**Background**

We sell building kits to families and schools. Children of 8 to 12 build one toy, play with it, take it apart and build the next. The kit now needs a lead model: a solar tracked robot that looks like a small tank, with a head, large eyes, a gun and two rockets. It must run from sunlight, and from a battery on dull days. It is a cheap product.

**Goals**

- Drive on a level floor at 50 mm/s or more.
- Run without a battery in full sun.
- Run 5 hours on one 1.5 V AAA cell (10.5 x 44.5 mm at most), drawing 0.22 W. The eyes light on the cell.
- Climb a 10 degree ramp on the cell without tipping, in any pose.
- Let the child tilt the solar panel from flat to upright, and have it stay where it is set.
- Let a child build it with one small screwdriver, without glue or soldering, and take the running gear and trim apart by hand.
- Trim that sticks out must come off whole when knocked.

**Constraints**

- Volume: 100,000 a year.
- Size with the head level and panel shut: at most 165 mm long, 100 mm wide and 130 mm high.
- Mass with the cell: at most 180 g.
- It shares the kit's system: round 4 mm construction holes, and hexagon rods 5.3 mm across flats with a neck every 8 mm.
- Other models use the same body and take their drive from either flank through a 2.5 mm hexagon.
- The cell may be taken out only with a tool, and the fastener must stay with its cover. Sunlight must never charge the cell.
- Indoor use and dry outdoor use. Toy safety to EN 71-1 and EN IEC 62115.

The designer's answer:

**What the ramp and the sun ask of the drive**

At the 180 g limit the robot weighs 1.77 N. A 10 degree ramp takes 1.77 x sin 10 = 0.31 N. I allow 0.35 N for the tracks' own drag, a figure to be tested. The drive must therefore pull about 0.66 N.

A flat 300-size solar motor gives 0.3 mN m at 2,700 rpm on 1.5 V, and starts on little current. I take the gearing as 60 % efficient. The track pulls at a radius of 15.5 mm, so the ramp needs a reduction of at least 0.66 x 15.5 / (0.3 x 0.6) = 57. One turn of the sprocket moves the track 96 mm, so 50 mm/s allows at most 2,700 / 60 x 96 / 50 = 86. I choose 64.6 to 1. The rear axle then has 11.6 mN m at 42 rpm, which is 0.75 N and 67 mm/s.

**One motor, lying across the body**

Two motors would steer, but they add 22 g and a second idling current of 40 mA, which a small panel can ill afford. One motor drives both tracks, and the robot runs straight.

A worm would give the reduction in one step. It wastes more of the panel's power, and it locks when a child pushes the robot along the floor. With the motor's shaft across the body, every stage can be a spur pair.

Two fine stages would need wheels of 81 teeth, 41 mm across, in a body 46 mm long. Three stages of module 0.5, with 9 to 35, 9 to 41 and 9 to 41 teeth, overlap between walls 8 mm apart.

The last 29.4 mm down to the rear axle could be a single mesh. With 30 teeth on the output, the axle's gear would then pass under 2 mm above the floor. A transfer gear of 14 teeth lets the axle gear have 24, and leaves 4.2 mm.

The worst tooth load is at the output wheel with the motor stalled. Without losses it is 1.3 mN m x 80.7 / 10.25 mm = 10.2 N. On a face of 2 mm, with a form factor of about 0.3, that is 10.2 / (2 x 0.5 x 0.3) = 34 MPa. The acetal pinion yields at about 60, but the PA6 wheel at about 40 when damp, so its margin is thin until the clutch asked for below is in. Acetal and PA6 alternate along the train, so no gear runs on its own plastic.

The compound gears turn on 2 mm steel pins. The output shaft is a 2.5 mm steel hexagon. Its corners would cut a plastic bearing, so the output gear's round 4.8 mm hub runs in the gearbox lid, and a round coupler runs in the right side plate. A coupler at each end offers the hexagon drive to other models.

**Tracks that a child can fit**

Each track is a TPE loop 12 mm wide, with a 1 mm band, 40 ribs and 40 guide horns. It is moulded 0.8 mm shorter than the 72 mm wheelbase, so it sits lightly stretched. The horns run in a 4.6 mm groove between the wheel's rims, and 16 sprocket teeth pull on them.

A one-piece wheel would need mould slides for its groove, and the child would have to force the horns over a rim. I split the wheel instead. The inner half slides on the axle's flats, the track is laid on, and the outer disc snaps to the axle with two fingers. I estimate 9 N to pull a disc off.

The rails carry the rear and middle axles in 4 mm holes, and a beam pegged to each rail carries the front one. Four split pins hold this chassis under the body.

**The cell goes in the head**

A crosswise AAA cell with its contacts takes 51 mm. The body is 46 mm wide and full of motor and gears; the head is 63 mm wide. The cell lies there under a cover with two toes and one captive M2 screw. The price is weight high up: I estimate the centre of mass at 58 mm high and 21 mm ahead of the rear axle.

**Aiming the panel**

The panel is 52 x 44 mm and gives 2 V and 150 mA in full sun. It sits in a tray that clips onto two 3 mm pins at the back of the head. Beside the clips, a springy jaw presses on each pin with an estimated 4 N. Friction then holds 2 x 2 x 4 N x 0.3 x 1.5 mm = 7 mN m, against about 13 g x 28 mm = 3.6 mN m from the tray and panel. Flats on the pins let the jaws rest unbent while the tray is shut, so they do not creep. Because of these flats, the tray closes itself below about 30 degrees.

The neck nods 29.5 degrees back and 24.5 forward. A leaf moulded into the gearbox case clicks into notches at level and at both ends. The head asks an estimated 15 mN m, and a notch holds about 19.

**Power and leads**

A three-position slide switch gives the motor the panel, nothing or the cell, so the panel can never charge the cell. A red LED needs more than 1.5 V, so the head board steps the cell up to 3.3 V for two LEDs at 4 mA. On the panel the eyes stay dark and the motor gets all the current. A 0.5 A resettable fuse protects the cell's line.

The eye, cell and panel plugs have 4, 3 and 2 poles, so none fits another's socket. The motor's two leads run down beside the neck and are pinched in 0.8 mm slits.

**Moulds for 100,000 a year**

At this volume nearly every plastic piece is injection moulded. Structure and trim are ABS, mostly with walls of 1 to 1.4 mm and half a degree to one degree of draft. Thick places are cored. The gun and rockets are hollow halves that the factory cements. The output shaft is sawn from hexagon bar. The cell contacts are stamped and their spring is coiled. Motor, panel, switch, connectors, steel pins and screws are bought.

**Building it and opening it again**

The gearbox comes first: motor, pins, gears, neck, then the output shaft with its lid. The side plates plug on, and the two yellow covers hang on their tabs. The chassis is pinned underneath, and wheels and tracks follow. The head is built on its own and screwed to the neck. The panel tray clips on upright. The gun and rockets plug in last. To change the cell, the child lifts the tray and undoes one screw.

**Check against the brief**

- Size: met. 147 mm long with the gun (limit 165), 90 wide (100) and 115 high over the hinge knuckles (130).
- Mass: 141 g estimated with the cell, of 180 allowed; to be weighed.
- Speed: met by calculation on a fresh cell, 67 mm/s at the motor's rating against 50; on a worn cell and on the panel to be tested.
- Full sun: a level floor needs an estimated 70 mA of the panel's 150; to be tested.
- Power: not shown yet. The motor takes 0.12 A x 1.5 V = 0.18 W at its rating and the LEDs 2 x 4 mA x 3.3 V = 0.026 W. If the converter wastes a fifth of what it draws, the eyes cost 0.026 / 0.8 = 0.033 W, together 0.213 W, only 3 % under the 0.22 allowed. At 6 mA the LEDs alone would take 0.04 W and leave nothing for those losses. The price is dimmer eyes; the whole draw is to be measured, and their current lowered if it is over.
- 5 hours: 0.22 / 1.5 x 5 = 0.73 Ah, from a cell of about 1 Ah; to be tested, as is the eyes' light on a weak cell.
- Ramp: the pull is met by calculation, 0.75 N against 0.66, if the tracks' drag is as allowed. With the head back and panel upright it tips at an estimated 14 degrees; to be tested.
- Panel angle: missed below 30 degrees, where the tray falls shut; above that, the friction is to be tested. Tipping the whole head back gives one position near there. The pins must be round under the jaws, so that friction holds the tray from flat on, which is to be tested too. ABS jaws left bent in the sun would go slack, so a steel spring must keep up the 4 N of each. The spring's form and seat have still to be worked out: only 0.8 mm is free between a shut jaw and the cell's cover.
- Building and dismantling by a child: no glue or solder is needed, and one cross-head screwdriver should turn all eight screws; the press fits and hand forces are to be tested.
- Knocks: to be tested. The gun's plug has no barb and should pull out; the rockets' split pegs have small barbs and may let go less easily; if so, the barbs must shrink. Eye cups and ear caps need the same test.
- Kit holes, rods and drive on both flanks: met, with 4 mm holes, 5.3 mm rods necked every 8 mm and a 2.5 mm hexagon socket in each coupler.
- Cell behind a tool, captive screw, no charging: met by design. The screw's 4.5 mm washer cannot pass the cover's 2.2 mm hole, and the switch never joins panel and cell. EN 71-1 and EN IEC 62115: to be tested.
- Indoor and dry outdoor use: to be tested, above all the heat under the black tray.
- Cost: not costed; pieces and moulds must be priced before release.

Two weak spots remain. There is no slip clutch: at a wall the stalled axle gives 50 mN m, while the weight holds the nose down with only 1.38 N x 21 mm = 29 mN m, so the robot can rear up. A clutch must be added that slips above the ramp's 10.2 mN m but before the nose lifts in any pose. The neck's leaf is always preloaded and may lose some of its click with age. If it loses over a fifth, the head nods; its creep must be worked out, or the leaf made of steel.

I have not yet put the round hinge pins, the jaws' steel springs, the clutch, the board's converter and fuse or the LEDs' 4 mA (it still has 6) into the model below. All must be in before its release.

design.py (build123d, millimetres) builds the pieces and their assembly, and ends with product, the parts list, where each made piece names the folder of its shop programs. Its other words: bodies: what moves as one, the first standing still; joins: how the copies of a body hold; joints: a tree, each at 0 in the pose drawn; holds_by: the pair that keeps a setting, or hand, or load; stops: copies that meet at the end of a range; couples: gears, screws, belts and cables; followers: pushed along until they touch; rolls: how it runs on the floor; cables: drawn only; order: each copy with the way it comes from, and how far; show: about six seconds of the product at work; along: threaded on before the wire is fixed; limbs: a latch, tab or flap that bends as part of its piece; yearly: how many are made in a year; spec: the ratings, loads, sizes and flows of such a product; turn: leaves its place by turning; drives: what moves each axis; tolerances: datums, sizes and fits that matter, by piece. Part 1 of 3:

FILE: design.py
"""Solar tracked robot: the tank build of a construction kit.

x runs across the robot to its left, it drives toward -y, z is up.
"""

import functools
import math

from build123d import *


# ---------------------------------------------------------------- moulding and the kit's plug system
WALL = 1.2
THIN = 1.1  # flat skins and webs
SKIN = 1  # of small pieces, where the melt has not far to run
DEEP_WALL = 1.4  # at the root of walls that the draft thins
DRAFT = 1
RIB_DRAFT = 0.5  # deep ribs, bores and cores
LEAD = 0.3  # lead-in of pegs and bores
GAP = 0.1  # between pieces that only pass each other
PLAY = 0.2  # on the diameter of what turns
GRIP = 0.08  # on the diameter of what is plugged
SLIP = 0.1  # on the diameter of what only locates
BARB = 0.3  # of catches on springy arms
RING = 0.2  # of beads, which strip from the mould
HOLE = 4  # construction hole
HOLE_MOUTH = 0.5
HOLE_BOSS = 6.2
PEG, PEG_SLOT, PEG_TIP = HOLE + GRIP, 1.5, 0.95  # split, so that it springs
PEG_BARB, PEG_RETURN, PEG_NOSE = 0.16, 35, 25  # past the hole's edge; degrees
PEG_L = 3.2
LAND = 2.8  # the straight part of a hole, which grips or guides
SCREW_D, SCREW_L = 2.2, 6.5  # tapping screw
PILOT, SCREW_HOLE, SCREW_BOSS = 1.8, 2.4, 4.4

# ---------------------------------------------------------------- running gear
WHEEL_R, WHEEL_W, WHEEL_X = 15, 12, 33
BAND, RIB_H, RIB_W = 1, 1, 1.7
AXLE_Z = WHEEL_R + BAND + RIB_H
REAR_Y, MIDDLE_Y, FRONT_Y = 17, -20.6, -55
WHEELBASE = REAR_Y - FRONT_Y
TRACK_RIBS, TRACK_LAG = 40, 0.5
TRACK_STRETCH = 0.8  # the loop is moulded so much shorter than the wheelbase
TRACK_SPAN = WHEELBASE - TRACK_STRETCH
HORN_H, HORN_FOOT, HORN_TIP, HORN_W = 2.7, 2.6, 0.9, 3.8
SPROCKET_TEETH, TOOTH_TIP, TOOTH_FOOT = 16, 2, 2.6
FLANGE_R = 14  # the sprocket's inner rim
RIM_W, RIM_BORE, DISH_R, DRUM_R = 3.7, 11.6, 10.6, 11.8
WEB = SKIN
WHEEL_SPLIT = WHEEL_W - RIM_W - WEB  # where disc and back meet
HUB_FOOT, HUB_TOP, HUB_RING, HUB_SUNK = 8.1, 7, 5.2, 0.3
SLEEVE_D, HUB_HOLE = 6, 3.5
LUG_CIRCLE, LUG_HOLE = 9.4, 3.1
LUG_PEG, LUG_PEG_L, LUG_CORE = 2.6, 2, (3.2, 2.2)
LUG_D = 5.2  # a wall that fills round the hole
SLOT_ANGLE = 44
ROD_AF, ROD_NECK, ROD_PITCH, NECK_L = 5.3, 4.4, 8, 2
JOURNAL = HOLE - PLAY
AXLE_FLATS, AXLE_SEAT, AXLE_CATCH, AXLE_END = 3.1, 3.1, 4.3, 10.9  # the last three from the wheel's inner face
HUB_COLLAR, FINGER_W, FINGER_BARB_W = 1.8, 2.4, 1.4  # the disc's snap fingers
GEAR_FINGER_W, GEAR_FINGER_T = 3.1, 1.7  # at their roots
FINGER_TAPER = 3  # degrees on each side

RAIL_X, RAIL_T, RAIL_END, RAIL_H = 23, 4.4, 24.3, 14
HOLE_ROWS = 6.6
RAIL_MID = HOLE_ROWS / 2  # above the axles
POST_W, POST_T, POST_TOP, POST_BORE = 7.2, 6, 21.3, 4.65
BRACE_T, BRACE_TOP = 6.4, 20.6  # the brace ahead of the front post
PIN_HEAD, PIN_HEAD_T, PIN_SLOT = 5.6, 0.6, 1.5
PIN_RETURN, NAIL_SLOT = 40, (4, 0.7)  # degrees; under each pin's head
BEAM_END, BEAM_TIP_T, BEAM_HOLE_Y, BEAM_PEG_Y = -59.4, 4, -37.3, -13.4
BEAM_POCKET = (-34.2, -25.9)
TONGUE_T, TONGUE_END, TONGUE_RAMP = 4.8, 1, 9

# ---------------------------------------------------------------- body; heights from the output shaft
BODY_Z, BODY_HALF = 41, 23
BODY_FOOT, FRONT_TOP, REAR_TOP = -14, 34.7, 36
PLATE_T, PLATE_RIM, LONG_BOSS = THIN, 3.6, 7.5
PLATE_TOP = [(6, REAR_TOP), (0, 33.5), (-6.8, 37.5), (-10.4, 37.5), (-13.4, FRONT_TOP)]  # notch and hump
LOW_HOLE, ROCKET_HOLE, HIGH_HOLE, TOP_HOLE = (17.7, -6.3), (8.4, 10.3), (16.6, 24.4), (13.8, 29.8)
TIES = [LOW_HOLE, (-LOW_HOLE[0], LOW_HOLE[1]), HIGH_HOLE]
TIE_D, TIE_SEAT, TIE_BOSS, LEDGE = 5.2, 4.7, 7, 2.2  # seat and ledge
SHAFT_HOLE = 6.6
SPARE_POST_D, SPARE_POST_L = 5, 22.5
TABS, TAB_H, TAB_X = (28.3, -6), 5, (19.4, 21.8)
COVER_T, TAB_FRAME, TAB_L = 2.9, 0.3, 3.9
TOE, TOE_T, PIP_Z = 0.7, 1.15, 17  # the covers hang on the tabs' toes, and a pip keeps them down
COVER_Y = BODY_HALF
NOTCH_TOP, NOTCH_FOOT, FRONT_NOTCH, REAR_NOTCH = 13, 10.6, 22.7, 29.5
FRONT_ARCH, REAR_ARCH, ARCH_LEAN, ARCH_H = 6, 13, 1.8, 5.7  # the rear one clears the axle gear
SOCKET_X, SOCKET_Z, SOCKET_PROUD = 17.9, (3.6, 9.5), 1.3
MOUNT_Z, MOUNT_D, MOUNT_BORE, MOUNT_FLAT, MOUNT_IN, MOUNT_PROUD = 10.3, 9.8, 6.5, 2.5, 0.8, 0.7

# ---------------------------------------------------------------- gearbox
FINE, COARSE = 0.5, 1  # modules
FINE_SHIFT, COARSE_SHIFT, BACKLASH = 0.35, 0.2, 0.12  # in modules
SPREAD = 0.1  # on the centres of the coarse gears, which lie in different pieces
PINION_TEETH, FIRST_TEETH, SECOND_TEETH = 9, 35, 41
DRIVE_TEETH, TRANSFER_TEETH, AXLE_TEETH = 30, 14, 24
RATIO = FIRST_TEETH / PINION_TEETH * (SECOND_TEETH / PINION_TEETH) ** 2 * AXLE_TEETH / DRIVE_TEETH  # 64.6 to 1
CASE_IN = 4  # half the room between the gearbox walls
CASE_OUT = CASE_IN + WALL
GEAR_END = CASE_IN - PLAY
SECOND_X, FIRST_X, OUTPUT_X, FINE_W = -3.6, -1.2, 1.2, 2  # where each fine wheel begins
MOTOR_PINION_X, MOTOR_PINION_L, PRESS_BORE = -1.4, 3.6, 1.95  # the bore grips 2 mm of steel
COARSE_X, COARSE_W = 7.5, 3.6
GEAR_PIN, GEAR_PIN_L, GEAR_BORE, PIN_CAP = 2, 12, 2.1, 4.4
PIN_SEAT, PIN_COLLAR, PIN_COLLAR_H = 1.97, 3.4, 0.4  # the seat holds a pin upright until the lid takes its other end
PIN_STOP = 6.9  # the outside of the lid's blind hole for the second pin
GATE_STEP, GATE_SUNK = 0.6, 0.8  # a step in the hub's end keeps the gate's scar off the wall
SHAFT_AF, SHAFT_L, SHAFT_CLEAR, SHAFT_HUB = 2.5, 42, 3.6, 5.6
HUB_JOURNAL, HUB_SHOULDER, BEARING_END, BEARING_PLAY = 4.8, 6.2, 6.4, 0.15  # the output gear's hub runs in the lid
COUPLER_D, COUPLER_X, COUPLER_L, COUPLER_FLANGE = 6, 17.8, 8.7, 7.6
SHELF, SHELF_LIP, SHELF_KNEE, SHELF_END = 22.6, 19, -10, 12.6
CASE_EDGE, CASE_FLOOR, FLOOR_END = 21.4, -12.6, 14
CASE_POST = (18.4, 4.6)
CASE_RIB_Y, CASE_RIB_H = -9.2, 3
TIE_BORE, TIE_CORE, TIE_CORED, TIE_DRAFT = 2.5, 2.3, 7.5, 0.7
LEAD_LANES = (1, 4)  # slits in the shelf for the motor's leads

NECK_PIVOT = (-6.5, 32)
TRUNNION = 4.9
RATCHET_TEETH, RATCHET_TIP, RATCHET_ROOT = 13, 5.1, 4.5
NOTCH_MOUTH = 11.5  # degrees to each side
NECK_W, NECK_DEPTH, NECK_COLLAR, NECK_FLANGE = 5.8, 6, 9, 1.6
LEAF_ROOT, LEAF_ROOT_T, LEAF_T, LEAF_GAP = 6, 2, 1.4, 1.3  # detent leaf
NOSE_R, LEAF_PRELOAD = 0.6, 0.4  # it is moulded so much higher than it sits in a notch
NOD_BACK, NOD_FORWARD = -29.5, 24.5

# 300-size solar motor
MOTOR_D, MOTOR_L, MOTOR_CAP, MOTOR_TAGS, MOTOR_TAG_R = 24.4, 12.3, 2.5, 2.5, 8
MOTOR_SHAFT, MOTOR_SHAFT_L, MOTOR_BOSS, MOTOR_BOSS_H, MOTOR_SCREWS = 2, 8, 6, 1.2, 8.5
MOTOR_RPM, MOTOR_TORQUE, MOTOR_STALL, EFFICIENCY = 2700, 0.0003, 0.0013, 0.6  # under load at 1.5 V; N m

# ---------------------------------------------------------------- head; heights from its underside
HEAD_Z, HEAD_HALF, HEAD_TOP, CHIN = 92.7, 31.5, 19.3, -9.4
HEAD_FRONT, CHIN_Y, THROAT_Y, NAPE_Y, HEAD_BACK = -21.5, -19.3, -11.5, 26, 37
SEAM, LOW_SEAM, SEAM_STEP = 9.8, 4.6, (-17.8, -12.7)
REAR_SEAM = 13.5
LEAN = (HEAD_BACK - NAPE_Y) / HEAD_TOP
HEAD_IN = HEAD_HALF - WALL
TOP_RIM = 3.5
WING_X, WING_T = 23.5, 1.4
FACE_T, FACE_STEP = 5.1, 2.5
FACE_PEGS, FACE_PEG, HOOK_W = [(-26.7, -4), (26.7, -4)], 3, 4
EYE_X, EYE_Z, EYE_L = 17.1, 5.1, 12.8
EYE_FOOT, EYE_WAIST, EYE_RIM = 12.4, 12, 11.2
EYE_RIBS, EYE_RIB_R, EYE_RIB_W, EYE_RIB_L = 12, 13.4, 1.8, 8.7
EYE_SEAT, LENS_SEAT, EYE_SEAT_L, BEAD_Z, BEAD_R = 11, 9.7, 3, 1.7, 0.7
LENS_STEP, LENS_R, LENS_TIP = 7, 7.4, 11.8
EAR_Y, EAR_R, EAR_NECK, EAR_SEAT, EAR_L, CAP_R, CAP_L = 5.6, 7.3, 3, 6, 8.5, 7.5, 5.5
EAR_WINDOW, CAP_FACE = (9.6, 7.6, 3.2), 6.2
EAR_KEY, EAR_TAB = (0.9, 3.2), (1.8, 1.1)  # a block ahead of each ear's neck, and a point on top
HINGE = (30.4, 18.4)
KNUCKLE_R, KNUCKLE_X, HINGE_PIN, HINGE_PIN_X = 3.9, 23.5, 3, 13.7
BAR_GAP = 1.7  # from the hinge's axis to the rear bar
STOP_R = 3.6  # the tray's stop lug between each pair of clips
CLIP_R, CLIP_W, CLIP_X, CLIP_WRAP = 3.9, 2.1, (13.4, 16.9), 40  # it cups the pin to so many degrees behind the top
JAW_X, JAW_ROOT, JAW_T, JAW_SLIT = (20.1, 25.1), 21, 2.4, 1  # a springy jaw is cut from the tray's floor at each pin
JAW_RAMP, JAW_LIP, JAW_TIP, PIN_FLAT = 35, 0.95, 2.1, 0.35  # degrees; lip and tip behind the hinge's axis
NAIL_NOTCH, TRAY_TAB = (14, 3.3), (10, 1.1)  # a nail lifts the tray here
PANEL_L, PANEL_W, PANEL_T, PANEL_Y = 52, 44, 2.7, 2.6
PANEL_PADS = [(-9, 19), (9, 19)]
PAD_L, PAD_W, PAD_T, PAD_X = 30, 8, 0.5, 21.5  # adhesive foam
TRAY_L, TRAY_W = PANEL_L + 3.5, PANEL_W + 3.5
TRAY_WINDOW, TRAY_WINDOW_Y, LEAD_SLIT = (34, 26, 2), -4, 11  # the slits open into the window, through which the plug passes
TRAY_FOOT = HEAD_TOP - PANEL_T - PAD_T - THIN
PANEL_OPEN = 90

CELL_D, CELL_L, CELL_ROOM, CELL_Y = 10.3, 44.3, 10.7, 19.3  # IEC R03 (AAA), 10.5 x 44.5 at most
CELL_Z = THIN + CELL_D / 2
BAY_HALF, BAY_TOP, BAY_FRONT = 25, 11.8, 13.3
CONTACT_T, CONTACT_W, CONTACT_H, CONTACT_TAG, TAG_W, TAG_HOLE = 0.4, 9, 9, 3.4, 3, 1.2
SPRING_D, SPRING_WIRE, SPRING_COILS, SPRING_FREE = 5.5, 0.5, 4, 9
DIMPLE_D, DIMPLE_H = 3, 0.5
CELL_X = BAY_HALF - DIMPLE_H - CELL_L  # its minus end
SPRING_L = BAY_HALF + CELL_X
COVER_SCREW, COVER_LUG_T, COVER_SKIRT = (0, 8.8), 1.6, 4
INSERT_D, INSERT_L, INSERT_BOSS, RETAINER = 3, 4, 6.2, (1.92, 4.5, 0.5)  # M2; the nylon washer's bore grips the screw's thread
COVER_TOE_X, COVER_TOE_W, COVER_TOE_TOP = 17, 5, 11.5
TENON_L, FLOOR_RIB = 5.5, 5
BOARD_L, BOARD_W, BOARD_T, BOARD_Y, BOARD_Z = 50, 14, 1, -2.5, TENON_L + WALL
BOARD_ROW = 0.6  # of its screws, the switch and the motor's socket
BOARD_SCREWS = [(-22, BOARD_ROW), (22, BOARD_ROW)]
BOARD_NOTCH = (6, 5.9)
SWITCH_AT, SOCKET_AT = (11.6, BOARD_ROW), (-11.6, BOARD_ROW)
SWITCH_L, SWITCH_W, SWITCH_H, SWITCH_TRAVEL, LEVER = 12.8, 6.6, 4.5, 4, (2, 2, 4)
SWITCH_PINS, SWITCH_ROWS, SWITCH_LEGS = (-3, -1, 1, 3), (-1.25, 1.25), (-6.2, 6.2)
SOCKET_SIZE, SOCKET_PITCH, SOCKET_OFFSET = (5.9, 4.5, 6), 2, 0.55  # JST PH, two poles
PLUG_SIZE, PLUG_SEAT = (4.9, 3.5, 6.4), 1.6
LED_D, LED_L, LED_FLANGE, LED_LEGS = 5, 8.6, 1, 4
WIRE, LEAD_GRIP = 1, 0.8  # a slit so wide pinches the insulation
PIN_HOLE, LEG_HOLE, SOCKET_HOLE = 0.9, 1.5, 0.75
ZH_PITCH, ZH_DEPTH, ZH_H, ZH_MOUTH, ZH_SEAT, ZH_FLANGE = 1.5, 6, 3.7, 4, 3.6, 1.4  # JST ZH, side entry
ZH_SOCKETS = {"eyes": (-9, 4), "cell": (8.5, 3), "panel": (17.5, 2)}  # place along the board's front edge, and poles: no plug fits another's socket
ZH_Y = BOARD_Y - BOARD_W / 2 + ZH_MOUTH

# ---------------------------------------------------------------- cannon and rockets
CANNON_RISE, CANNON_L = 25, 87.3
BREECH_R, BREECH_L, BARREL_R, MUZZLE_R, MUZZLE_FROM = 4.1, 18.5, 2.9, 5.2, 69
CANNON_RINGS = [(10.3, 4.5), (18.2, 4.1), (21.8, 4), (25.2, 3.9), (28.7, 3.8), (38, 3.7), (64.2, 3.7), (67, 3.7)]  # along, radius
CANNON_PINS, CANNON_PIN = (6, 46, 73), 2
ROCKET_X, ROCKET_TAIL, ROCKET_NOSE = 33.4, 27, -25.6
ROCKET_HULL = [(ROCKET_TAIL, 2.8), (20, 5.1), (10, 7.7), (0, 8.9), (-7.6, 8.9), (-14, 8.3), (-19.8, 7.2)]  # along, radius
ROCKET_BAND, ROCKET_CAP = -8, (-24.6, 4.1)
FIN_R, FIN_T, FIN_ROOT, FIN_TIP = 9.2, 1.8, 14.5, 20.5
ROCKET_PINS, ROCKET_PIN = [(-15.5, 0), (16, 0)], 2
ROCKET_BOSS, ROCKET_BOSS_FOOT = 5.5, 7.1  # the peg's slot runs on through it and the hull

SUB = Mode.SUBTRACT
ON_FLOOR = (Align.CENTER, Align.CENTER, Align.MIN)
UNDER = (Align.CENTER, Align.CENTER, Align.MAX)


# ================================================================ helpers
def level(z):
    return Plane.XY.offset(z)


def both(*spots):
    """Each spot and its mirror image across the sketch's y axis."""
    return [(side * x, y) for x, y in spots for side in (-1, 1)]


def polar(radius, angle, centre=(0, 0)):
    return (centre[0] + radius * math.cos(math.radians(angle)), centre[1] + radius * math.sin(math.radians(angle)))


def bearing(a, b):
    return math.degrees(math.atan2(b[1] - a[1], b[0] - a[0]))


def meet(a, to_a, b, to_b):
    """The point at these distances from a and b, on the left of the line from a to b."""
    span = math.dist(a, b)
    return polar(to_a, bearing(a, b) + math.degrees(math.acos((span**2 + to_a**2 - to_b**2) / (2 * span * to_a))), a)


def outline(*points, mode=Mode.ADD):
    Polygon(*points, align=None, mode=mode)


def between(x0, x1, y0, y1, mode=Mode.ADD):
    with Locations(((x0 + x1) / 2, (y0 + y1) / 2)):
        Rectangle(abs(x1 - x0), abs(y1 - y0), mode=mode)


def circles(spots, d, mode=Mode.ADD):
    with Locations(*spots):
        Circle(d / 2, mode=mode)


def drafted(amount, angle=DRAFT, mode=Mode.ADD):
    """Extrudes the last level sketch up or down, narrowing by the draft."""
    solids = []
    for prism in extrude(amount=amount, mode=Mode.PRIVATE).solids():
        start = prism.vertices().sort_by(Axis.Z)[0 if amount > 0 else -1].Z
        sides = [face for face in prism.faces() if abs(face.normal_at().Z) < 0.5]
        solids.append(prism.draft(sides, Plane((0, 0, start), z_dir=(0, 0, amount)), angle))
    add(Compound(solids), mode=mode)


def rounds(spots, d, z0, z1, angle=0, mode=Mode.ADD):
    """A round boss or hole at each spot, d across at z0."""
    with Locations(*[Plane((x, y, z0), x_dir=(1, 0, 0), z_dir=(0, 0, z1 - z0)) for x, y in spots]):
        if angle:
            Cone(d / 2, d / 2 - abs(z1 - z0) * math.tan(math.radians(angle)), abs(z1 - z0), align=ON_FLOOR, mode=mode)
        else:
            Cylinder(d / 2, abs(z1 - z0), align=ON_FLOOR, mode=mode)


def mouths(spots, d, z, way, size=LEAD):
    """Chamfers holes that run from z up (way 1) or down (-1)."""
    rounds(spots, d + 2 * size, z, z + way * size, 45, SUB)


def bores(spots, d, z0, z1):
    """Holes with a straight land from z0, beyond which they open by the draft."""
    land_end = z0 + math.copysign(LAND, z1 - z0)
    rounds(spots, d, z0, land_end, mode=SUB)
    rounds(spots, d, land_end, z1, -DRAFT, SUB)


def pegs(spots, d, z0, z1):
    """Pegs from z0 to z1, with a lead-in at the tip."""
    neck = z1 - math.copysign(LEAD, z1 - z0)
    rounds(spots, d, z0, neck)
    rounds(spots, d, neck, z1, 40)


def peg_blade(spot, root, tip, length):
    """The slot of a split peg, open from root right through to the tip, where it has this length."""
    grow = 2 * abs(tip - root)
    ends = ((root, length + grow * math.tan(math.radians(3)), PEG_SLOT + grow * math.tan(math.radians(RIB_DRAFT))), (tip, length, PEG_SLOT))
    return Solid.make_loft([Wire.make_rect(long, wide, Plane((*spot, z))) for z, long, wide in ends])


def split_pegs(spots, root, z0, catch, length):
    """Pegs from z0, slotted along x. Their barbs, rounder than the hole, spring out into its chamfer, which begins at catch."""
    way = math.copysign(1, catch - z0)
    barb = HOLE - PLAY
    crest, tip = catch + way * (PEG_BARB - GRIP / 2) / math.tan(math.radians(PEG_RETURN)), catch + way * PEG_TIP
    rounds(spots, PEG, z0, crest)
    rounds(spots, PEG, crest, tip, PEG_NOSE + 5)
    rounds(spots, PEG + 2 * RING + GAP, z0, z0 + way * (RING + GAP / 2), 45)
    barbs = [(x, y + side * (PEG_BARB + PLAY / 2)) for x, y in spots for side in (-1, 1)]
    rounds(barbs, barb, crest, catch - way * GAP, PEG_RETURN)
    rounds(barbs, barb, crest, tip, PEG_NOSE)
    for spot in spots:
        add(peg_blade(spot, root, tip, length), mode=SUB)


def hex_bore(across, z0, z1, through=False):
    """A hexagon bore of that size, with a lead-in at z0, or at both ends."""
    for mouth, other in ((z0, z1), (z1, z0))[:1 + through]:
        rounds([(0, 0)], across * 1.22, mouth, mouth + math.copysign(across * 0.13, other - mouth), 45, SUB)
    prism = Solid.extrude(Face(Wire.make_polygon([(*polar(across / math.sqrt(3), 60 * k), z0) for k in range(6)])), (0, 0, z1 - z0))
    add(prism, mode=SUB)


def bead(radius):
    """Where the middle of a bead lies that stands proud of a seat of this radius."""
    return radius + RING - BEAD_R


def teeth(count, module, shift):
    """Involute teeth of 20 degrees, the first on +x."""
    pitch = module * count / 2
    base, root, tip = pitch * math.cos(math.radians(20)), pitch + module * (shift - 1.25), pitch + module * (shift + (1 if count > 10 else 0.85))
    involute = lambda r: math.tan(math.acos(base / r)) - math.acos(base / r)
    thick = module * (math.pi / 2 + 2 * shift * math.tan(math.radians(20)) - BACKLASH)
    half = lambda r: math.degrees(thick / (2 * pitch) + involute(pitch) - involute(max(r, base)))
    foot = max(root, base)
    with BuildLine(mode=Mode.PRIVATE) as tooth:
        for side in (-1, 1):
            ThreePointArc(*[polar(r, side * half(r)) for r in (foot, (foot + tip) / 2, tip)])
            if foot > root:
                Line(polar(root, side * half(root)), polar(foot, side * half(foot)))
        Line(polar(tip, -half(tip)), polar(tip, half(tip)))
        Line(polar(root, half(root)), polar(root, 360 / count - half(root)))
    face = Face(Wire([edge.rotate(Axis.Z, 360 / count * k) for k in range(count) for edge in tooth.edges()]))
    return face if face.normal_at().Z > 0 else -face


def centres(module, *counts):
    return module * sum(counts) / 2


def meshed(at, count, mate, mate_count, mate_turn):
    """How far a gear is turned so that its teeth lie in its mate's gaps."""
    line = bearing(mate, at)
    return (line + 180 + 180 / count - (mate_turn - line) * mate_count / count) % (360 / count)


# ---------------------------------------------------------------- places of the shafts: (y, height over the output shaft)
OUTPUT = (0, 0)
REAR = (REAR_Y, AXLE_Z - BODY_Z)
TRANSFER = meet(REAR, centres(COARSE, AXLE_TEETH, TRANSFER_TEETH) + SPREAD, OUTPUT, centres(COARSE, DRIVE_TEETH, TRANSFER_TEETH) + SPREAD)
SECOND = polar(centres(FINE, PINION_TEETH, SECOND_TEETH), 151.5)
FIRST = meet(SECOND, centres(FINE, PINION_TEETH, SECOND_TEETH), OUTPUT, 13)
MOTOR = meet(FIRST, centres(FINE, PINION_TEETH, FIRST_TEETH), OUTPUT, 14.4)
MOTOR_TURN = bearing(MOTOR, FIRST) - 90  # its screws and tags stand clear of the first gear
MOTOR_HOLES = [polar(side * MOTOR_SCREWS, MOTOR_TURN, MOTOR) for side in (-1, 1)]
TRANSFER_TURN = meshed(TRANSFER, TRANSFER_TEETH, REAR, AXLE_TEETH, 0)
OUTPUT_TURN = meshed(OUTPUT, DRIVE_TEETH, TRANSFER, TRANSFER_TEETH, TRANSFER_TURN)
SECOND_TURN = meshed(SECOND, PINION_TEETH, OUTPUT, SECOND_TEETH, OUTPUT_TURN)
FIRST_TURN = meshed(FIRST, PINION_TEETH, SECOND, SECOND_TEETH, SECOND_TURN)
PINION_TURN = meshed(MOTOR, PINION_TEETH, FIRST, FIRST_TEETH, FIRST_TURN)
QUARTERS = [polar(LUG_CIRCLE, 90 * k) for k in range(4)]
MIDDLE = [(0, 0)]


# ================================================================ running gear
def wheel_face(rim):
    """The dished face that both sides of a wheel show: web below z = 0, rim, hub and four lugs above."""
    top = RIM_W - HUB_SUNK
    with BuildPart(mode=Mode.PRIVATE) as face:
        with BuildSketch(Plane.XZ):
            outline((0, -WEB), (DRUM_R, -WEB), (DRUM_R + 0.04, 0), (HUB_FOOT, 0), (HUB_TOP, top - 0.4), (HUB_TOP - 0.5, top), (0, top))
            if rim:
                outline((DISH_R, 0), (WHEEL_R, 0), (WHEEL_R - 0.04, RIM_W - LEAD), (WHEEL_R - LEAD, RIM_W), (RIM_BORE + LEAD, RIM_W), (RIM_BORE, RIM_W - LEAD))
                outline((DRUM_R + 0.04, 0), (WHEEL_R - SKIN, 0), (WHEEL_R - THIN, RIM_W - SKIN), (RIM_BORE + 0.75, RIM_W - SKIN), mode=SUB)  # coring
            outline((0, -WEB), (HUB_FOOT - 0.8, -WEB), (HUB_TOP - 0.9, top - SKIN), (0, top - SKIN), mode=SUB)
        revolve(axis=Axis.Z)
        rounds(QUARTERS, LUG_D, 0, top, DRAFT)
        rounds(QUARTERS, LUG_D - GAP, 0, -WEB, DRAFT)
        with BuildSketch():
            Circle(DISH_R - GAP)
            Circle(HUB_FOOT + GAP, mode=SUB)
            with BuildSketch(mode=Mode.INTERSECT):
                for turn in range(45, 360, 90):
                    outline(polar(1, turn), polar(WHEEL_R, turn - SLOT_ANGLE / 2), polar(WHEEL_R, turn + SLOT_ANGLE / 2))
        extrude(amount=-WEB, mode=SUB)
        with Locations((0, 0, top - 0.15)):
            Torus(HUB_RING, 0.45)
    return face.part


DISC_CATCH = AXLE_CATCH - WHEEL_W + RIM_W  # where the fingers' barbs bear
FINGER_IN = (AXLE_FLATS + SLIP) / 2
BACK_FOOT = RIM_W - WHEEL_SPLIT  # the face of a wheel's back that meets the disc


def make_wheel_disc():
    top, tip = RIM_W - HUB_SUNK, DISC_CATCH - 1.05
    barb = AXLE_FLATS / 2 - BARB
    with BuildPart() as disc:
        add(wheel_face(rim=True))
        rounds(MIDDLE, SLEEVE_D + LEAD, top - SKIN, HUB_COLLAR, DRAFT)
        rounds(MIDDLE, HUB_HOLE, HUB_COLLAR, top, -RIB_DRAFT, SUB)
        mouths(MIDDLE, HUB_HOLE, top, -1, 0.15)
        mouths(MIDDLE, HUB_HOLE, HUB_COLLAR, 1, 0.15)
        with BuildSketch(level(HUB_COLLAR + PLAY)):  # two flat fingers snap into the axle's notches, and so hold the whole wheel on
            for side in (-1, 1):
                between(-FINGER_W / 2, FINGER_W / 2, side * (FINGER_IN - 0.02), side * (FINGER_IN + THIN))
        drafted(tip - HUB_COLLAR - PLAY, RIB_DRAFT)
        with BuildSketch(Plane.YZ):  # they go on over 22 degrees, and hold by 49
            for side in (-1, 1):
                outline(*[(side * y, z) for y, z in ((FINGER_IN + GAP, DISC_CATCH + 0.39), (barb, DISC_CATCH), (barb, DISC_CATCH - 0.15), (FINGER_IN + 0.02, tip), (FINGER_IN + GAP, tip))])
        extrude(amount=FINGER_BARB_W / 2, both=True)
        bores(QUARTERS, LUG_HOLE, 0, top)
        mouths(QUARTERS, LUG_HOLE, top, -1, 0.15)
        pegs(QUARTERS[::2], LUG_PEG, -WEB, BACK_FOOT - WEB - LUG_PEG_L)  # they turn it with the wheel's back
    return disc.part


def wheel_back(rim):
    """The inner half of a wheel, which slides on the axle's flats. Only two of its lugs take the disc's pegs, so the fingers meet the notches."""
    top, seat = RIM_W - HUB_SUNK, RIM_W - AXLE_SEAT
    with BuildPart(mode=Mode.PRIVATE) as back:
        add(wheel_face(rim))
        with BuildSketch(level(-WEB)):
            Circle(DRUM_R)
            Circle(DRUM_R - SKIN, mode=SUB)
        drafted(BACK_FOOT + WEB)
        rounds(QUARTERS[::2], LUG_PEG + SLIP + 0.05, -WEB, top - SKIN, RIB_DRAFT, SUB)
        with BuildSketch(level(-WEB)):
            with Locations(*QUARTERS[1::2]):
                SlotOverall(*LUG_CORE)
        drafted(top - SKIN + WEB, mode=SUB)
        rounds(MIDDLE, SLEEVE_D + PLAY, top - SKIN, seat, DRAFT)
        with BuildSketch(level(seat)):
            Circle((JOURNAL + SLIP) / 2)
            Rectangle(HOLE, AXLE_FLATS + SLIP, mode=Mode.INTERSECT)
        extrude(amount=top - seat, mode=SUB)
        chamfer(back.faces().filter_by(Plane.XY).filter_by(lambda f: abs(f.center().Z - top) < 0.01).sort_by_distance((0, 0, top))[0].inner_wires()[0].edges(), 0.1)
    return back.part


def make_wheel_back():
    with BuildPart() as back:
        add(wheel_back(rim=True))
    return back.part


def make_sprocket():
    with BuildPart() as sprocket:
        add(wheel_back(rim=False))
        with BuildSketch(mode=Mode.PRIVATE) as ring:
            with PolarLocations(0, SPROCKET_TEETH, start_angle=90 + 180 / SPROCKET_TEETH):
                outline((DRUM_R - 0.6, -TOOTH_FOOT / 2), (DRUM_R, -TOOTH_FOOT / 2), (WHEEL_R, -TOOTH_TIP / 2), (WHEEL_R, TOOTH_TIP / 2), (DRUM_R, TOOTH_FOOT / 2), (DRUM_R - 0.6, TOOTH_FOOT / 2))
            Circle(WHEEL_R, mode=Mode.INTERSECT)
        with BuildSketch():  # the flange keeps the track's horns from slipping inward
            add(ring.sketch)
            Circle(FLANGE_R)
            Circle(DRUM_R - SKIN + GAP, mode=SUB)
        drafted(THIN)
        with BuildSketch():
            add(ring.sketch)
        drafted(BACK_FOOT)
    return sprocket.part


def track_places():
    """A place on the band's inner face for each rib: x along the band, y outward. The centre of its rear bend is the origin."""
    bend = WHEEL_R + BAND / 2  # the ribs are evenly spaced along the middle of the band, at the sprocket's pitch
    run = TRACK_SPAN + math.pi * bend
    places = []
    for k in range(TRACK_RIBS):
        half, s = divmod((k * 2 * run / TRACK_RIBS - TRACK_LAG) % (2 * run), run)
        turn = math.degrees(max(s - TRACK_SPAN, 0) / bend)
        on_top = Location((-min(s, TRACK_SPAN), 0), turn) * Pos(0, WHEEL_R)
        places.append(Location((-TRACK_SPAN, 0), 180) * on_top if half else on_top)
    return places


def make_track():
    with BuildPart() as track:  # moulded in the oval in which it runs, not as a ring
        with BuildSketch():
            with Locations((-TRACK_SPAN / 2, 0)):
                SlotCenterToCenter(TRACK_SPAN, 2 * (WHEEL_R + BAND))
            with Locations(*track_places()):
                with Locations((0, BAND + RIB_H)):
                    RectangleRounded(RIB_W, RIB_H + 0.8, 0.45, align=(Align.CENTER, Align.MAX))
            with Locations((-TRACK_SPAN / 2, 0)):
                SlotCenterToCenter(TRACK_SPAN, 2 * WHEEL_R, mode=SUB)
        extrude(amount=WHEEL_W / 2, both=True)
        with BuildSketch():  # horns: they run in the wheels' grooves, and the sprocket pulls on them
            with Locations(*track_places()):
                outline((-HORN_FOOT / 2, 0.3), (-HORN_FOOT / 2, -0.3), (-HORN_TIP / 2, -HORN_H), (HORN_TIP / 2, -HORN_H), (HORN_FOOT / 2, -0.3), (HORN_FOOT / 2, 0.3))
        extrude(amount=HORN_W / 2, both=True)
    return track.part


ROD_HALF = RAIL_X - PLAY


def rod(half_length):
    """The kit's necked hexagon rod along x, with a journal at each end."""
    with BuildPart(mode=Mode.PRIVATE) as bar:
        with BuildSketch(Plane.YZ):
            RegularPolygon(ROD_AF / 2, 6, major_radius=False)
        extrude(amount=ROD_HALF, both=True)
        with BuildSketch():
            outline((-ROD_HALF, 0), (ROD_HALF, 0), (ROD_HALF, 2.7), (ROD_HALF - 0.4, 3.1), (0.4 - ROD_HALF, 3.1), (-ROD_HALF, 2.7))
            with GridLocations(ROD_PITCH, 0, 6, 1):
                outline((-NECK_L / 2 - 0.3, 3.1), (-NECK_L / 2 + 0.3, ROD_NECK / 2), (NECK_L / 2 - 0.3, ROD_NECK / 2), (NECK_L / 2 + 0.3, 3.1), mode=SUB)
        revolve(axis=Axis.X, mode=Mode.INTERSECT)
        Cylinder(JOURNAL / 2, 2 * half_length, rotation=(0, 90, 0))
        ends = bar.faces().sort_by(Axis.X)
        chamfer(ends[0].edges() + ends[-1].edges(), LEAD)
    return bar.part


AXLE_HALF, TRANSFER_HALF = WHEEL_X + AXLE_END, RAIL_X + RAIL_T - 2 * PLAY


def make_axle():
    seat, catch, head = WHEEL_X + AXLE_SEAT, WHEEL_X + AXLE_CATCH, (HUB_HOLE - SLIP) / 2
    flat, floor = AXLE_FLATS / 2, AXLE_FLATS / 2 - BARB - SLIP / 2
    step = catch + HUB_COLLAR - DISC_CATCH - 0.6
    with BuildPart() as axle:
        add(rod(AXLE_HALF))
        with BuildSketch():  # a head that lies in the disc's hub
            outline((step, HOLE), (step, JOURNAL / 2), (step + 0.4, head), (AXLE_HALF - LEAD, head), (AXLE_HALF, head - LEAD), (AXLE_HALF, HOLE))
            mirror(about=Plane.YZ)
        revolve(axis=Axis.X, mode=SUB)
        with BuildSketch(Plane.XZ):  # two flats turn the wheel, and a shallow notch in each takes a finger's barb
            cut = [(WHEEL_X + HUB_SUNK, JOURNAL), (WHEEL_X + HUB_SUNK, flat), (seat - 0.4, flat), (seat + 0.5, floor), (catch, floor), (catch + LEAD, flat),
                   (AXLE_HALF - 0.8, flat), (AXLE_HALF, floor), (AXLE_HALF, JOURNAL)]
            for end in (-1, 1):
                for side in (-1, 1):
                    outline(*[(end * x, side * z) for x, z in cut])
        extrude(amount=JOURNAL, both=True, mode=SUB)
    return axle.part


def make_transfer_shaft():
    with BuildPart() as shaft:
        add(rod(TRANSFER_HALF))
    return shaft.part


RAIL_LOW, RAIL_HIGH = RAIL_MID - RAIL_H / 2, RAIL_MID + RAIL_H / 2
POST_HOLES = both((LOW_HOLE[0], LOW_HOLE[1] + BODY_Z - AXLE_Z))


def rows(*ys):
    return [(y, z) for y in ys for z in (0, HOLE_ROWS)]


def make_left_rail():
    """x along the robot, y up from the axles, z out from the inner face."""
    holes = rows(MIDDLE_Y, BEAM_PEG_Y, REAR_Y) + [(TRANSFER[0], TRANSFER[1] + BODY_Z - AXLE_Z)]
    with BuildPart() as rail:
        with BuildSketch():
            with Locations((0, RAIL_MID)):
                RectangleRounded(2 * RAIL_END, RAIL_H, 1)
            between(-RAIL_END + 0.3, -LOW_HOLE[0], RAIL_MID, RAIL_HIGH + 1)
            for y, _ in POST_HOLES:
                between(y - POST_W / 2, y + POST_W / 2, RAIL_MID, RAIL_HIGH + 1)
        drafted(RAIL_T)
        with BuildSketch():
            for y, _ in POST_HOLES:
                with Locations((y, RAIL_HIGH + PLAY)):
                    RectangleRounded(POST_W, POST_TOP - RAIL_HIGH - PLAY, 0.8, align=(Align.CENTER, Align.MIN))
        drafted(POST_T)
        with BuildSketch():
            with Locations((-RAIL_END + GAP, RAIL_HIGH + PLAY)):
                RectangleRounded(RAIL_END - GAP - LOW_HOLE[0] - PIN_HEAD / 2 - PLAY, BRACE_TOP - RAIL_HIGH - PLAY, 0.8, align=Align.MIN)
        drafted(BRACE_T)
        with BuildSketch(level(RAIL_T)):  # cored from behind the wheels
            for y0, y1 in ((BEAM_PEG_Y + 3.2, 7), (7 + WALL, REAR_Y - 3.2), (REAR_Y + 3.2, RAIL_END - WALL)):
                between(y0, y1, RAIL_LOW + WALL, RAIL_HIGH - WALL)
            circles(holes[-1:], HOLE_BOSS, SUB)
        drafted(THIN - RAIL_T, mode=SUB)
        with BuildSketch():  # the posts are cored from behind the side plate
            for y, z in POST_HOLES:
                between(y - POST_W / 2 + WALL, y + POST_W / 2 - WALL, RAIL_HIGH + WALL, z - POST_BORE / 2 - WALL)
            between(-RAIL_END + DEEP_WALL, -LOW_HOLE[0] - POST_W / 2 + WALL, RAIL_HIGH + WALL, POST_HOLES[0][1] - POST_BORE / 2 - WALL)
            between(-RAIL_END + DEEP_WALL, -LOW_HOLE[0] - POST_W / 2, RAIL_HIGH + WALL, BRACE_TOP - WALL)
        drafted(POST_T - WALL, mode=SUB)
        bores(holes, HOLE, HOLE_MOUTH, BRACE_T)
        mouths(holes, HOLE, 0, 1, HOLE_MOUTH)
        mouths(holes, HOLE, RAIL_T, -1)
        rounds(POST_HOLES, POST_BORE, 0, BRACE_T, -RIB_DRAFT, SUB)
        with BuildSketch(level(POST_T)):  # a nail gets under each pin's head here
            for y, z in POST_HOLES:
                between(y - math.copysign(1, y), y - math.copysign(POST_W, y), z - NAIL_SLOT[0] / 2, z + NAIL_SLOT[0] / 2)
        extrude(amount=-NAIL_SLOT[1], mode=SUB)
    return rail.part


def make_right_rail():
    with BuildPart() as rail:
        add(make_left_rail().mirror(Plane.YZ))
    return rail.part


def make_front_beam():
    """Laps on the rail's outer face. y from the middle between its rows of holes, so one piece serves both sides."""
    pair = lambda *ys: [(y, z - RAIL_MID) for y, z in rows(*ys)]
    root, half = -RAIL_END - GAP, RAIL_H / 2 - PLAY
    skin, crest = RAIL_T + THIN, RAIL_T + TONGUE_T
    with BuildPart() as beam:
        with BuildSketch():
            with Locations(((BEAM_END + root) / 2, 0)):
                RectangleRounded(root - BEAM_END, RAIL_H, 1.4)
        drafted(POST_T)
        with BuildSketch(Plane.XZ):
            outline((BEAM_END, BEAM_TIP_T), (BEAM_POCKET[0], POST_T), (BEAM_END, POST_T))
        extrude(amount=RAIL_H, both=True, mode=SUB)
        fillet(beam.faces().sort_by(Axis.Z)[0].edges(), HOLE_MOUTH)
        rounds(pair(FRONT_Y), HOLE_BOSS, BEAM_TIP_T - 0.5, POST_T, DRAFT)
        with BuildSketch(level(RAIL_T)):  # tongue: its tail bears on the rail far behind the pegs
            with Locations(((root - 3 + TONGUE_END) / 2, 0)):
                RectangleRounded(TONGUE_END - root + 3, 2 * half, 1)
        extrude(amount=THIN)
        with BuildPart():  # three ribs pass either side of its holes
            with BuildSketch(Plane.XZ):
                outline((root - TONGUE_RAMP, skin), (root - TONGUE_RAMP, POST_T - GAP), (root - 1, crest), (BEAM_PEG_Y - 2, crest), (TONGUE_END - 1, skin + 0.4), (TONGUE_END - 1, skin))
            extrude(amount=RAIL_H, both=True)
            with BuildSketch(level(skin)):
                with GridLocations(0, half - WALL / 2, 1, 3):
                    Rectangle(-2 * BEAM_END, WALL)
            drafted(TONGUE_T, RIB_DRAFT, Mode.INTERSECT)
        with BuildSketch(level(RAIL_T)):  # the face that butts on the rail
            between(root - 1.6, root + 0.03, -half, half)
        drafted(HOLE_MOUTH - RAIL_T, RIB_DRAFT)
        split_pegs(pair(BEAM_PEG_Y), skin, RAIL_T, HOLE_MOUTH, PEG + PLAY)
        with BuildSketch():  # three pockets between two ribs
            with Locations((sum(BEAM_POCKET) / 2, 0)):
                with GridLocations(0, 4.2, 1, 3):
                    Rectangle(BEAM_POCKET[1] - BEAM_POCKET[0], 3.2)
        drafted(POST_T - THIN, mode=SUB)
        with BuildSketch(level(POST_T)):  # coring
            between(FRONT_Y + 3.3, BEAM_HOLE_Y - 3.2, WALL - RAIL_H / 2, RAIL_H / 2 - WALL)
        drafted(THIN - POST_T, mode=SUB)
        bores(pair(FRONT_Y, BEAM_HOLE_Y), HOLE, HOLE_MOUTH, POST_T)
        mouths(pair(FRONT_Y, BEAM_HOLE_Y), HOLE, 0, 1, HOLE_MOUTH)
        rounds(pair(MIDDLE_Y), HOLE + 0.5, RAIL_T, skin, mode=SUB)
    return beam.part


PIN_CATCH = POST_T + LEDGE
RAIL_PIN_L = PIN_CATCH + 1.6


def make_rail_pin():
    """Split pin along x; the head bears at x = 0. Its barbs pass the rail, and snap behind the ledge in the side plate."""
    root, shank = (POST_BORE - SLIP) / 2, (HOLE - SLIP / 2) / 2
    crest = PIN_CATCH + BARB / math.tan(math.radians(PIN_RETURN))
    with BuildPart() as pin:
        with BuildSketch():
            outline((-PIN_HEAD_T, 0), (-PIN_HEAD_T, PIN_HEAD / 2 - 0.2), (0.2 - PIN_HEAD_T, PIN_HEAD / 2), (0, PIN_HEAD / 2), (0, root), (POST_T - LEAD, root),
                    (POST_T, shank), (PIN_CATCH + PLAY, shank), (PIN_CATCH + PLAY, 0))
        revolve(axis=Axis.X)
        for side in (-1, 1):
            middle = side * (BARB + HOLE / 2 - shank)
            with BuildSketch(Plane((0, middle, 0))):
                outline((PIN_CATCH, 0), (PIN_CATCH, shank - BARB), (crest, shank), (crest + PLAY, shank), (RAIL_PIN_L, shank - 0.5), (RAIL_PIN_L, 0))
            revolve(axis=Axis((0, middle, 0), (1, 0, 0)))
        with BuildSketch():
            with Locations((RAIL_PIN_L, 0)):
                SlotOverall(2 * (RAIL_PIN_L - 0.8), PIN_SLOT)
        extrude(amount=HOLE, both=True, mode=SUB)
    return pin.part


# ================================================================ body
def pip(play):
    """The section of the pip behind a cover: (up, how far it reaches past the cover's back)."""
    deep = BARB + SLIP / 2
    return [(-0.5 - play, -GAP), (-0.05 - play, deep + play), (0.05 + play, deep + play), (0.5 + play, -GAP)]


@functools.cache
def side_plate():
    """The right plate: x along the robot, y up from the output shaft, z in from the outer face."""
    short = both(ROCKET_HOLE, TOP_HOLE) + [(-HIGH_HOLE[0], HIGH_HOLE[1])]
    with BuildSketch(mode=Mode.PRIVATE) as shape:
        with BuildLine():
            Polyline(*PLATE_TOP[2:], (-BODY_HALF, FRONT_TOP), (-BODY_HALF, BODY_FOOT), (BODY_HALF, BODY_FOOT), (BODY_HALF, REAR_TOP), PLATE_TOP[0])
            ThreePointArc(*PLATE_TOP[:3])
        make_face()
    with BuildPart(mode=Mode.PRIVATE) as plate:
        with BuildSketch():
            add(shape.sketch)
        drafted(PLATE_RIM)
        with BuildSketch(level(PLATE_T)):
            add(shape.sketch)
            offset(amount=-THIN, kind=Kind.INTERSECTION)
            circles(short, HOLE_BOSS, SUB)
            circles(MIDDLE, SHAFT_HOLE + 2 * THIN, SUB)
            for side in (-1, 1):
                between(side * (BODY_HALF - THIN - 0.4), side * BODY_HALF, PIP_Z - 1.5, PIP_Z + 1.5, SUB)
            for side in (-1, 1):  # webs tie the upper bosses to each other and to the rim
                outline((side * 11.2, REAR_TOP), (side * 11.2, TOP_HOLE[1]), (side * 14, HIGH_HOLE[1]), (side * 18.6, HIGH_HOLE[1] + 1), (side * 16.2, TOP_HOLE[1]), (side * 16.2, REAR_TOP), mode=SUB)
        extrude(amount=PLATE_RIM, mode=SUB)
        rounds(TIES, TIE_BOSS, LONG_BOSS, PLATE_T, -0.7)
        rounds(short, HOLE, HOLE_MOUTH, PLATE_RIM, mode=SUB)
        rounds(TIES, HOLE, HOLE_MOUTH, LEDGE, mode=SUB)
        rounds(TIES, TIE_SEAT, LEDGE, LONG_BOSS, -RIB_DRAFT, SUB)  # a pin's barbs from outside, a tie's peg from inside
        mouths(short + TIES, HOLE, 0, 1, HOLE_MOUTH)
        mouths(short, HOLE, PLATE_RIM, -1, HOLE_MOUTH)
        with BuildSketch(level(BODY_HALF - TAB_X[1])):  # tabs that reach through the covers
            half, end = TAB_H / 2, BODY_HALF + TAB_L
            tab = [(BODY_HALF - 1, -half), (end - 0.5, -half), (end, LEAD - half), (end, half - LEAD), (end - LEAD, half), (end - TOE_T, half), (end - TOE_T, half - TOE), (BODY_HALF - 1, half - TOE)]
            for side in (-1, 1):
                for z in TABS:
                    outline(*[(side * y, z + up) for y, up in tab])
        extrude(amount=TAB_X[1] - TAB_X[0])
        with BuildSketch(level(BODY_HALF - TAB_X[1])):  # a notch for each cover's pip
            for side in (-1, 1):
                outline(*[(side * (BODY_HALF - deep), PIP_Z + up) for up, deep in pip(SLIP / 2)])
        extrude(amount=PLATE_RIM, mode=SUB)
    return plate.part


def make_right_side_plate():
    with BuildPart() as plate:
        add(side_plate())
        rounds(MIDDLE, COUPLER_D + BEARING_PLAY, PLATE_RIM, 0, RIB_DRAFT, SUB)  # the output shaft's second bearing
        mouths(MIDDLE, COUPLER_D + BEARING_PLAY, PLATE_RIM, -1)
    return plate.part


def make_left_side_plate():
    post = [(-TOP_HOLE[0], TOP_HOLE[1])]
    with BuildPart() as plate:
        add(side_plate().mirror(Plane.YZ))
        rounds(MIDDLE, SHAFT_HOLE, PLATE_RIM, 0, RIB_DRAFT, SUB)
        rounds(post, HOLE_BOSS - PLAY, PLATE_RIM - HOLE_MOUTH, PLATE_RIM + THIN, 5)
        rounds(post, SPARE_POST_D, PLATE_RIM + THIN, SPARE_POST_L, RIB_DRAFT)  # the slotted post behind the neck
        for mouth, floor in ((SPARE_POST_L, SPARE_POST_L / 2 + WALL), (PLATE_RIM - HOLE_MOUTH, SPARE_POST_L / 2)):
            rounds(post, 2.4, mouth, floor, DRAFT, SUB)
        with BuildSketch(level(SPARE_POST_L)):
            with Locations(*post):
                Rectangle(2 * SPARE_POST_D, 1.1, rotation=35)
        extrude(amount=-1.5, mode=SUB)
    return plate.part

def cover(top, notch, arch):
    """x across, y up from the output shaft, z out from the side plates' edges."""
    half = [(arch - ARCH_LEAN, BODY_FOOT + ARCH_H), (arch, BODY_FOOT), (BODY_HALF - 1.2, BODY_FOOT), (BODY_HALF, BODY_FOOT + 1.2),
            (BODY_HALF, top - 0.8), (BODY_HALF - 0.8, top), (NOTCH_TOP, top), (NOTCH_FOOT, notch)]
    sockets = both(*[(SOCKET_X, z) for z in SOCKET_Z])
    windows = both(*[(sum(TAB_X) / 2, z - TOE - SLIP / 2) for z in TABS])
    with BuildSketch(mode=Mode.PRIVATE) as shape:
        outline(*half, *[(-x, y) for x, y in reversed(half)])
    with BuildPart(mode=Mode.PRIVATE) as lid:
        extrude(shape.sketch, COVER_T)
        chamfer(lid.faces().sort_by(Axis.Z)[-1].edges(), 0.5)
        with BuildSketch():
            add(shape.sketch)
            offset(amount=-THIN, kind=Kind.INTERSECTION)
        extrude(amount=COVER_T - THIN, mode=SUB)
        with BuildSketch():  # frames round the side plates' tabs
            with Locations(*windows):
                RectangleRounded(2 * (BODY_HALF - windows[1][0] - 0.04), TAB_H + 3, 0.5)
        drafted(COVER_T + TAB_FRAME)
        with BuildSketch():
            with Locations(*both((SOCKET_X, sum(SOCKET_Z) / 2))):
                SlotCenterToCenter(SOCKET_Z[1] - SOCKET_Z[0], HOLE_BOSS + PLAY, rotation=90)
        drafted(COVER_T + SOCKET_PROUD)
        rounds([(0, MOUNT_Z)], MOUNT_D, 0, COVER_T + MOUNT_PROUD, DRAFT)
        rounds([(0, MOUNT_Z)], MOUNT_D, 0, -MOUNT_IN)
        with BuildSketch():
            with Locations(*windows):
                Rectangle(TAB_X[1] - TAB_X[0] + SLIP, TAB_H + SLIP)
        drafted(COVER_T + TAB_FRAME, -RIB_DRAFT, SUB)
        with BuildSketch(level(TAB_L - TOE_T - SLIP / 2)):  # a seat for each toe
            with Locations(*[(x, y + TOE + SLIP) for x, y in windows]):
                Rectangle(TAB_X[1] - TAB_X[0] + PLAY, TAB_H)
        extrude(amount=TOE_T, mode=SUB)
        with BuildSketch():
            for side in (-1, 1):
                between(side * (TAB_X[0] + GAP), side * (BODY_HALF - WALL / 2), PIP_Z - WALL / 2, PIP_Z + WALL / 2)
        extrude(amount=COVER_T - THIN / 2)
        for x in (TAB_X[0] + GAP, PLAY - TAB_X[1]):
            with BuildSketch(Plane.YZ.offset(x)):
                outline(*[(PIP_Z + up, -deep) for up, deep in pip(0)])
            extrude(amount=TAB_X[1] - TAB_X[0] - GAP - PLAY)
        bores(sockets, HOLE, 0, COVER_T + SOCKET_PROUD)
        mouths(sockets, HOLE, COVER_T + SOCKET_PROUD, -1)
        with BuildSketch(level(-MOUNT_IN)):  # a flat keeps the cannon upright
            circles([(0, MOUNT_Z)], MOUNT_BORE)
            between(-MOUNT_BORE, MOUNT_BORE, 0, MOUNT_Z - MOUNT_FLAT, SUB)
        extrude(amount=MOUNT_IN + COVER_T + MOUNT_PROUD, mode=SUB)
        mouths([(0, MOUNT_Z)], MOUNT_BORE, COVER_T + MOUNT_PROUD, -1)
    return lid.part


def make_front_cover():
    with BuildPart() as front:
        add(cover(FRONT_TOP, FRONT_NOTCH, FRONT_ARCH))
    return front.part


def make_rear_cover():
    with BuildPart() as rear:
        add(cover(REAR_TOP + 0.5, REAR_NOTCH, REAR_ARCH))
    return rear.part


# ================================================================ gearbox: x along the robot, y up from the output shaft, z across
SHELF_TOP = SHELF + DEEP_WALL
SHELF_HALF = BODY_HALF - PLATE_RIM - GAP
TIE_HALF = BODY_HALF - LONG_BOSS
LEAF_FOOT = SHELF_TOP + LEAF_GAP
LEAF_TIP, LEAF_END = NECK_PIVOT[0] - 1.5, GEAR_END - 0.4
LEAF_NOSE = NECK_PIVOT[1] - RATCHET_ROOT - 0.07 + LEAF_PRELOAD  # the round nose seats just short of the notch's point
PIN_FLOORS = (-CASE_OUT, -GEAR_PIN_L / 2)  # the first pin is pressed in as far as the motor


def gearbox_wall():
    """Open at the front, where the gears show; on top it is a cheek of the neck's hinge."""
    y, z = NECK_PIVOT
    with BuildSketch(mode=Mode.PRIVATE) as wall:
        outline((-CASE_EDGE, CASE_FLOOR + LEAD), (CASE_EDGE - LEAD, CASE_FLOOR + LEAD), (CASE_EDGE - LEAD, SHELF + 1), (LEAF_ROOT + 3.4, SHELF + 1), (LEAF_ROOT + 2.6, z - 2),
                (y + 1.5, z + 4), (y - 2, z + 4), (y - 4.4, z + 1.5), (y - 6.5, SHELF + 0.4), (y - 8.5, SHELF + 0.2), (-9.5, 16), (-9.5, 9.5), polar(2.6, 115, SECOND), polar(2.6, 245, SECOND),
                (-9.5, 1.5), (-9.5, -2), (-12, -4), (-LOW_HOLE[0], LOW_HOLE[1] + 1.5), (-LOW_HOLE[0], CASE_FLOOR + 3), (-CASE_EDGE, CASE_FLOOR + 3))
        circles([SECOND], 5.4)
        between(-CASE_EDGE - 1, -CASE_EDGE + 1, CASE_FLOOR, 0, SUB)
        circles([(9, -5.6)], 8, SUB)
    return wall.sketch


def shelf():
    with BuildSketch(mode=Mode.PRIVATE) as top:
        outline((-CASE_EDGE, SHELF_LIP), (DEEP_WALL - CASE_EDGE, SHELF_LIP), (DEEP_WALL - CASE_EDGE, SHELF - THIN), (SHELF_KNEE, SHELF), (SHELF_END, SHELF),
                (SHELF_END, SHELF_TOP), (SHELF_KNEE, SHELF_TOP), (-CASE_EDGE, SHELF + PLAY))
    return top.sketch


def ties(rear_web):
    """Three tubes that plug into the side plates, with the webs that carry them."""
    with BuildSketch(mode=Mode.PRIVATE) as tubes:
        circles(TIES, TIE_D)
        between(SHELF_END - 1, HIGH_HOLE[0], SHELF + 0.05, SHELF_TOP - 0.05)
        for side in (-1, 1):  # the side plates seat on the webs' ends
            end = CASE_FLOOR + 0.6 if rear_web or side < 0 else LOW_HOLE[1] + TIE_BOSS / 2 + LEAD
            between(side * LOW_HOLE[0] - DEEP_WALL / 2, side * LOW_HOLE[0] + DEEP_WALL / 2, end, LOW_HOLE[1])
    return tubes.sketch


def make_gearbox_case():
    y = NECK_PIVOT[0]
    with BuildPart() as case:
        with BuildSketch(level(-CASE_IN)):
            add(gearbox_wall())
            between(LEAF_TIP - LEAF_GAP, LEAF_ROOT, SHELF_TOP - PLAY, LEAF_NOSE + 0.8, SUB)  # the leaf stands free in this window
        extrude(amount=-WALL)
        for end, tie_end, floor_end in ((CASE_IN, CASE_IN, 0), (-SHELF_HALF, -TIE_HALF, FLOOR_END)):
            with BuildSketch(level(-CASE_IN)):
                add(shelf())
                for side in (-1, 1):
                    between(side * CASE_EDGE, side * floor_end, CASE_FLOOR, CASE_FLOOR + DEEP_WALL)
            drafted(end + CASE_IN, RIB_DRAFT)
            with BuildSketch(level(-CASE_IN)):
                add(ties(rear_web=True))
            drafted(tie_end + CASE_IN, TIE_DRAFT)
        with BuildSketch(level(-CASE_OUT)):  # a rib stiffens the wall's open edge under the neck
            between(CASE_RIB_Y, CASE_RIB_Y + WALL, CASE_FLOOR + 2 * LEAD, SHELF + 2 * LEAD)
        drafted(-CASE_RIB_H, RIB_DRAFT)
        pegs(TIES, TIE_SEAT - SLIP / 2, -TIE_HALF, -TIE_HALF - PEG_L)
        rounds(TIES, TIE_CORE, -TIE_HALF - PEG_L, -TIE_CORED, TIE_DRAFT, SUB)
        rounds(TIES, TIE_BORE, CASE_IN, WALL - TIE_CORED, DRAFT, SUB)
        mouths(TIES, TIE_BORE, CASE_IN, -1)
        with BuildSketch(level(-CASE_IN)):  # detent leaf: its nose clicks into the neck's ratchet
            top = LEAF_FOOT + LEAF_T
            flank = LEAF_NOSE + NOSE_R * (math.sqrt(2) - 1) - top
            outline((LEAF_TIP, LEAF_FOOT), (LEAF_ROOT, LEAF_FOOT), (LEAF_ROOT, SHELF + 1), (LEAF_ROOT + 2.8, SHELF + 1), (LEAF_ROOT + 2, LEAF_FOOT + LEAF_ROOT_T),
                    (y + flank, top), (y, top + flank), (y - flank, top), (LEAF_TIP, top))
            fillet(vertices().sort_by(Axis.Y)[-1], NOSE_R)
            fillet(vertices().sort_by_distance((LEAF_ROOT, LEAF_FOOT, 0))[0], 0.6)
        drafted(CASE_IN + LEAF_END, RIB_DRAFT)
        with BuildSketch(Plane.YZ.offset(y)):  # a lead-in, over which the neck bends the leaf as it goes on
            outline((LEAF_NOSE, LEAF_END - 1.8), (LEAF_NOSE - LEAF_PRELOAD - LEAD, LEAF_END), (LEAF_NOSE, LEAF_END))
        extrude(amount=2, both=True, mode=SUB)
        rounds([NECK_PIVOT], TRUNNION, -CASE_IN, CASE_IN, RIB_DRAFT)
        rounds([CASE_POST], SCREW_BOSS, -CASE_IN, CASE_IN, RIB_DRAFT)
        rounds([NECK_PIVOT, CASE_POST], PILOT, CASE_IN, CASE_IN - SCREW_L, RIB_DRAFT, SUB)
        rounds([FIRST], PIN_COLLAR, -CASE_IN, PIN_COLLAR_H - CASE_IN, 5)
        rounds([SECOND], PIN_CAP, -CASE_OUT, PIN_FLOORS[1] - THIN, DRAFT)
        for spot, mouth, floor in zip((FIRST, SECOND), (PIN_COLLAR_H - CASE_IN, -CASE_IN), PIN_FLOORS):
            rounds([spot], PIN_SEAT, mouth, floor, mode=SUB)
            mouths([spot], PIN_SEAT, mouth, -1, 0.15)
        for spots, d in (([OUTPUT], SHAFT_CLEAR), ([MOTOR], MOTOR_BOSS + GAP), (MOTOR_HOLES, 2.2)):
            rounds(spots, d, -CASE_IN, -CASE_OUT, mode=SUB)
        with BuildSketch(Plane.XZ.offset(-SHELF + 1)):
            with Locations(*[(lane, -SHELF_HALF) for lane in LEAD_LANES]):
                SlotOverall(5, LEAD_GRIP, rotation=90)
        extrude(amount=-DEEP_WALL - 1.5, mode=SUB)
        mouths([OUTPUT], SHAFT_CLEAR, -CASE_IN, -1)
    return case.part
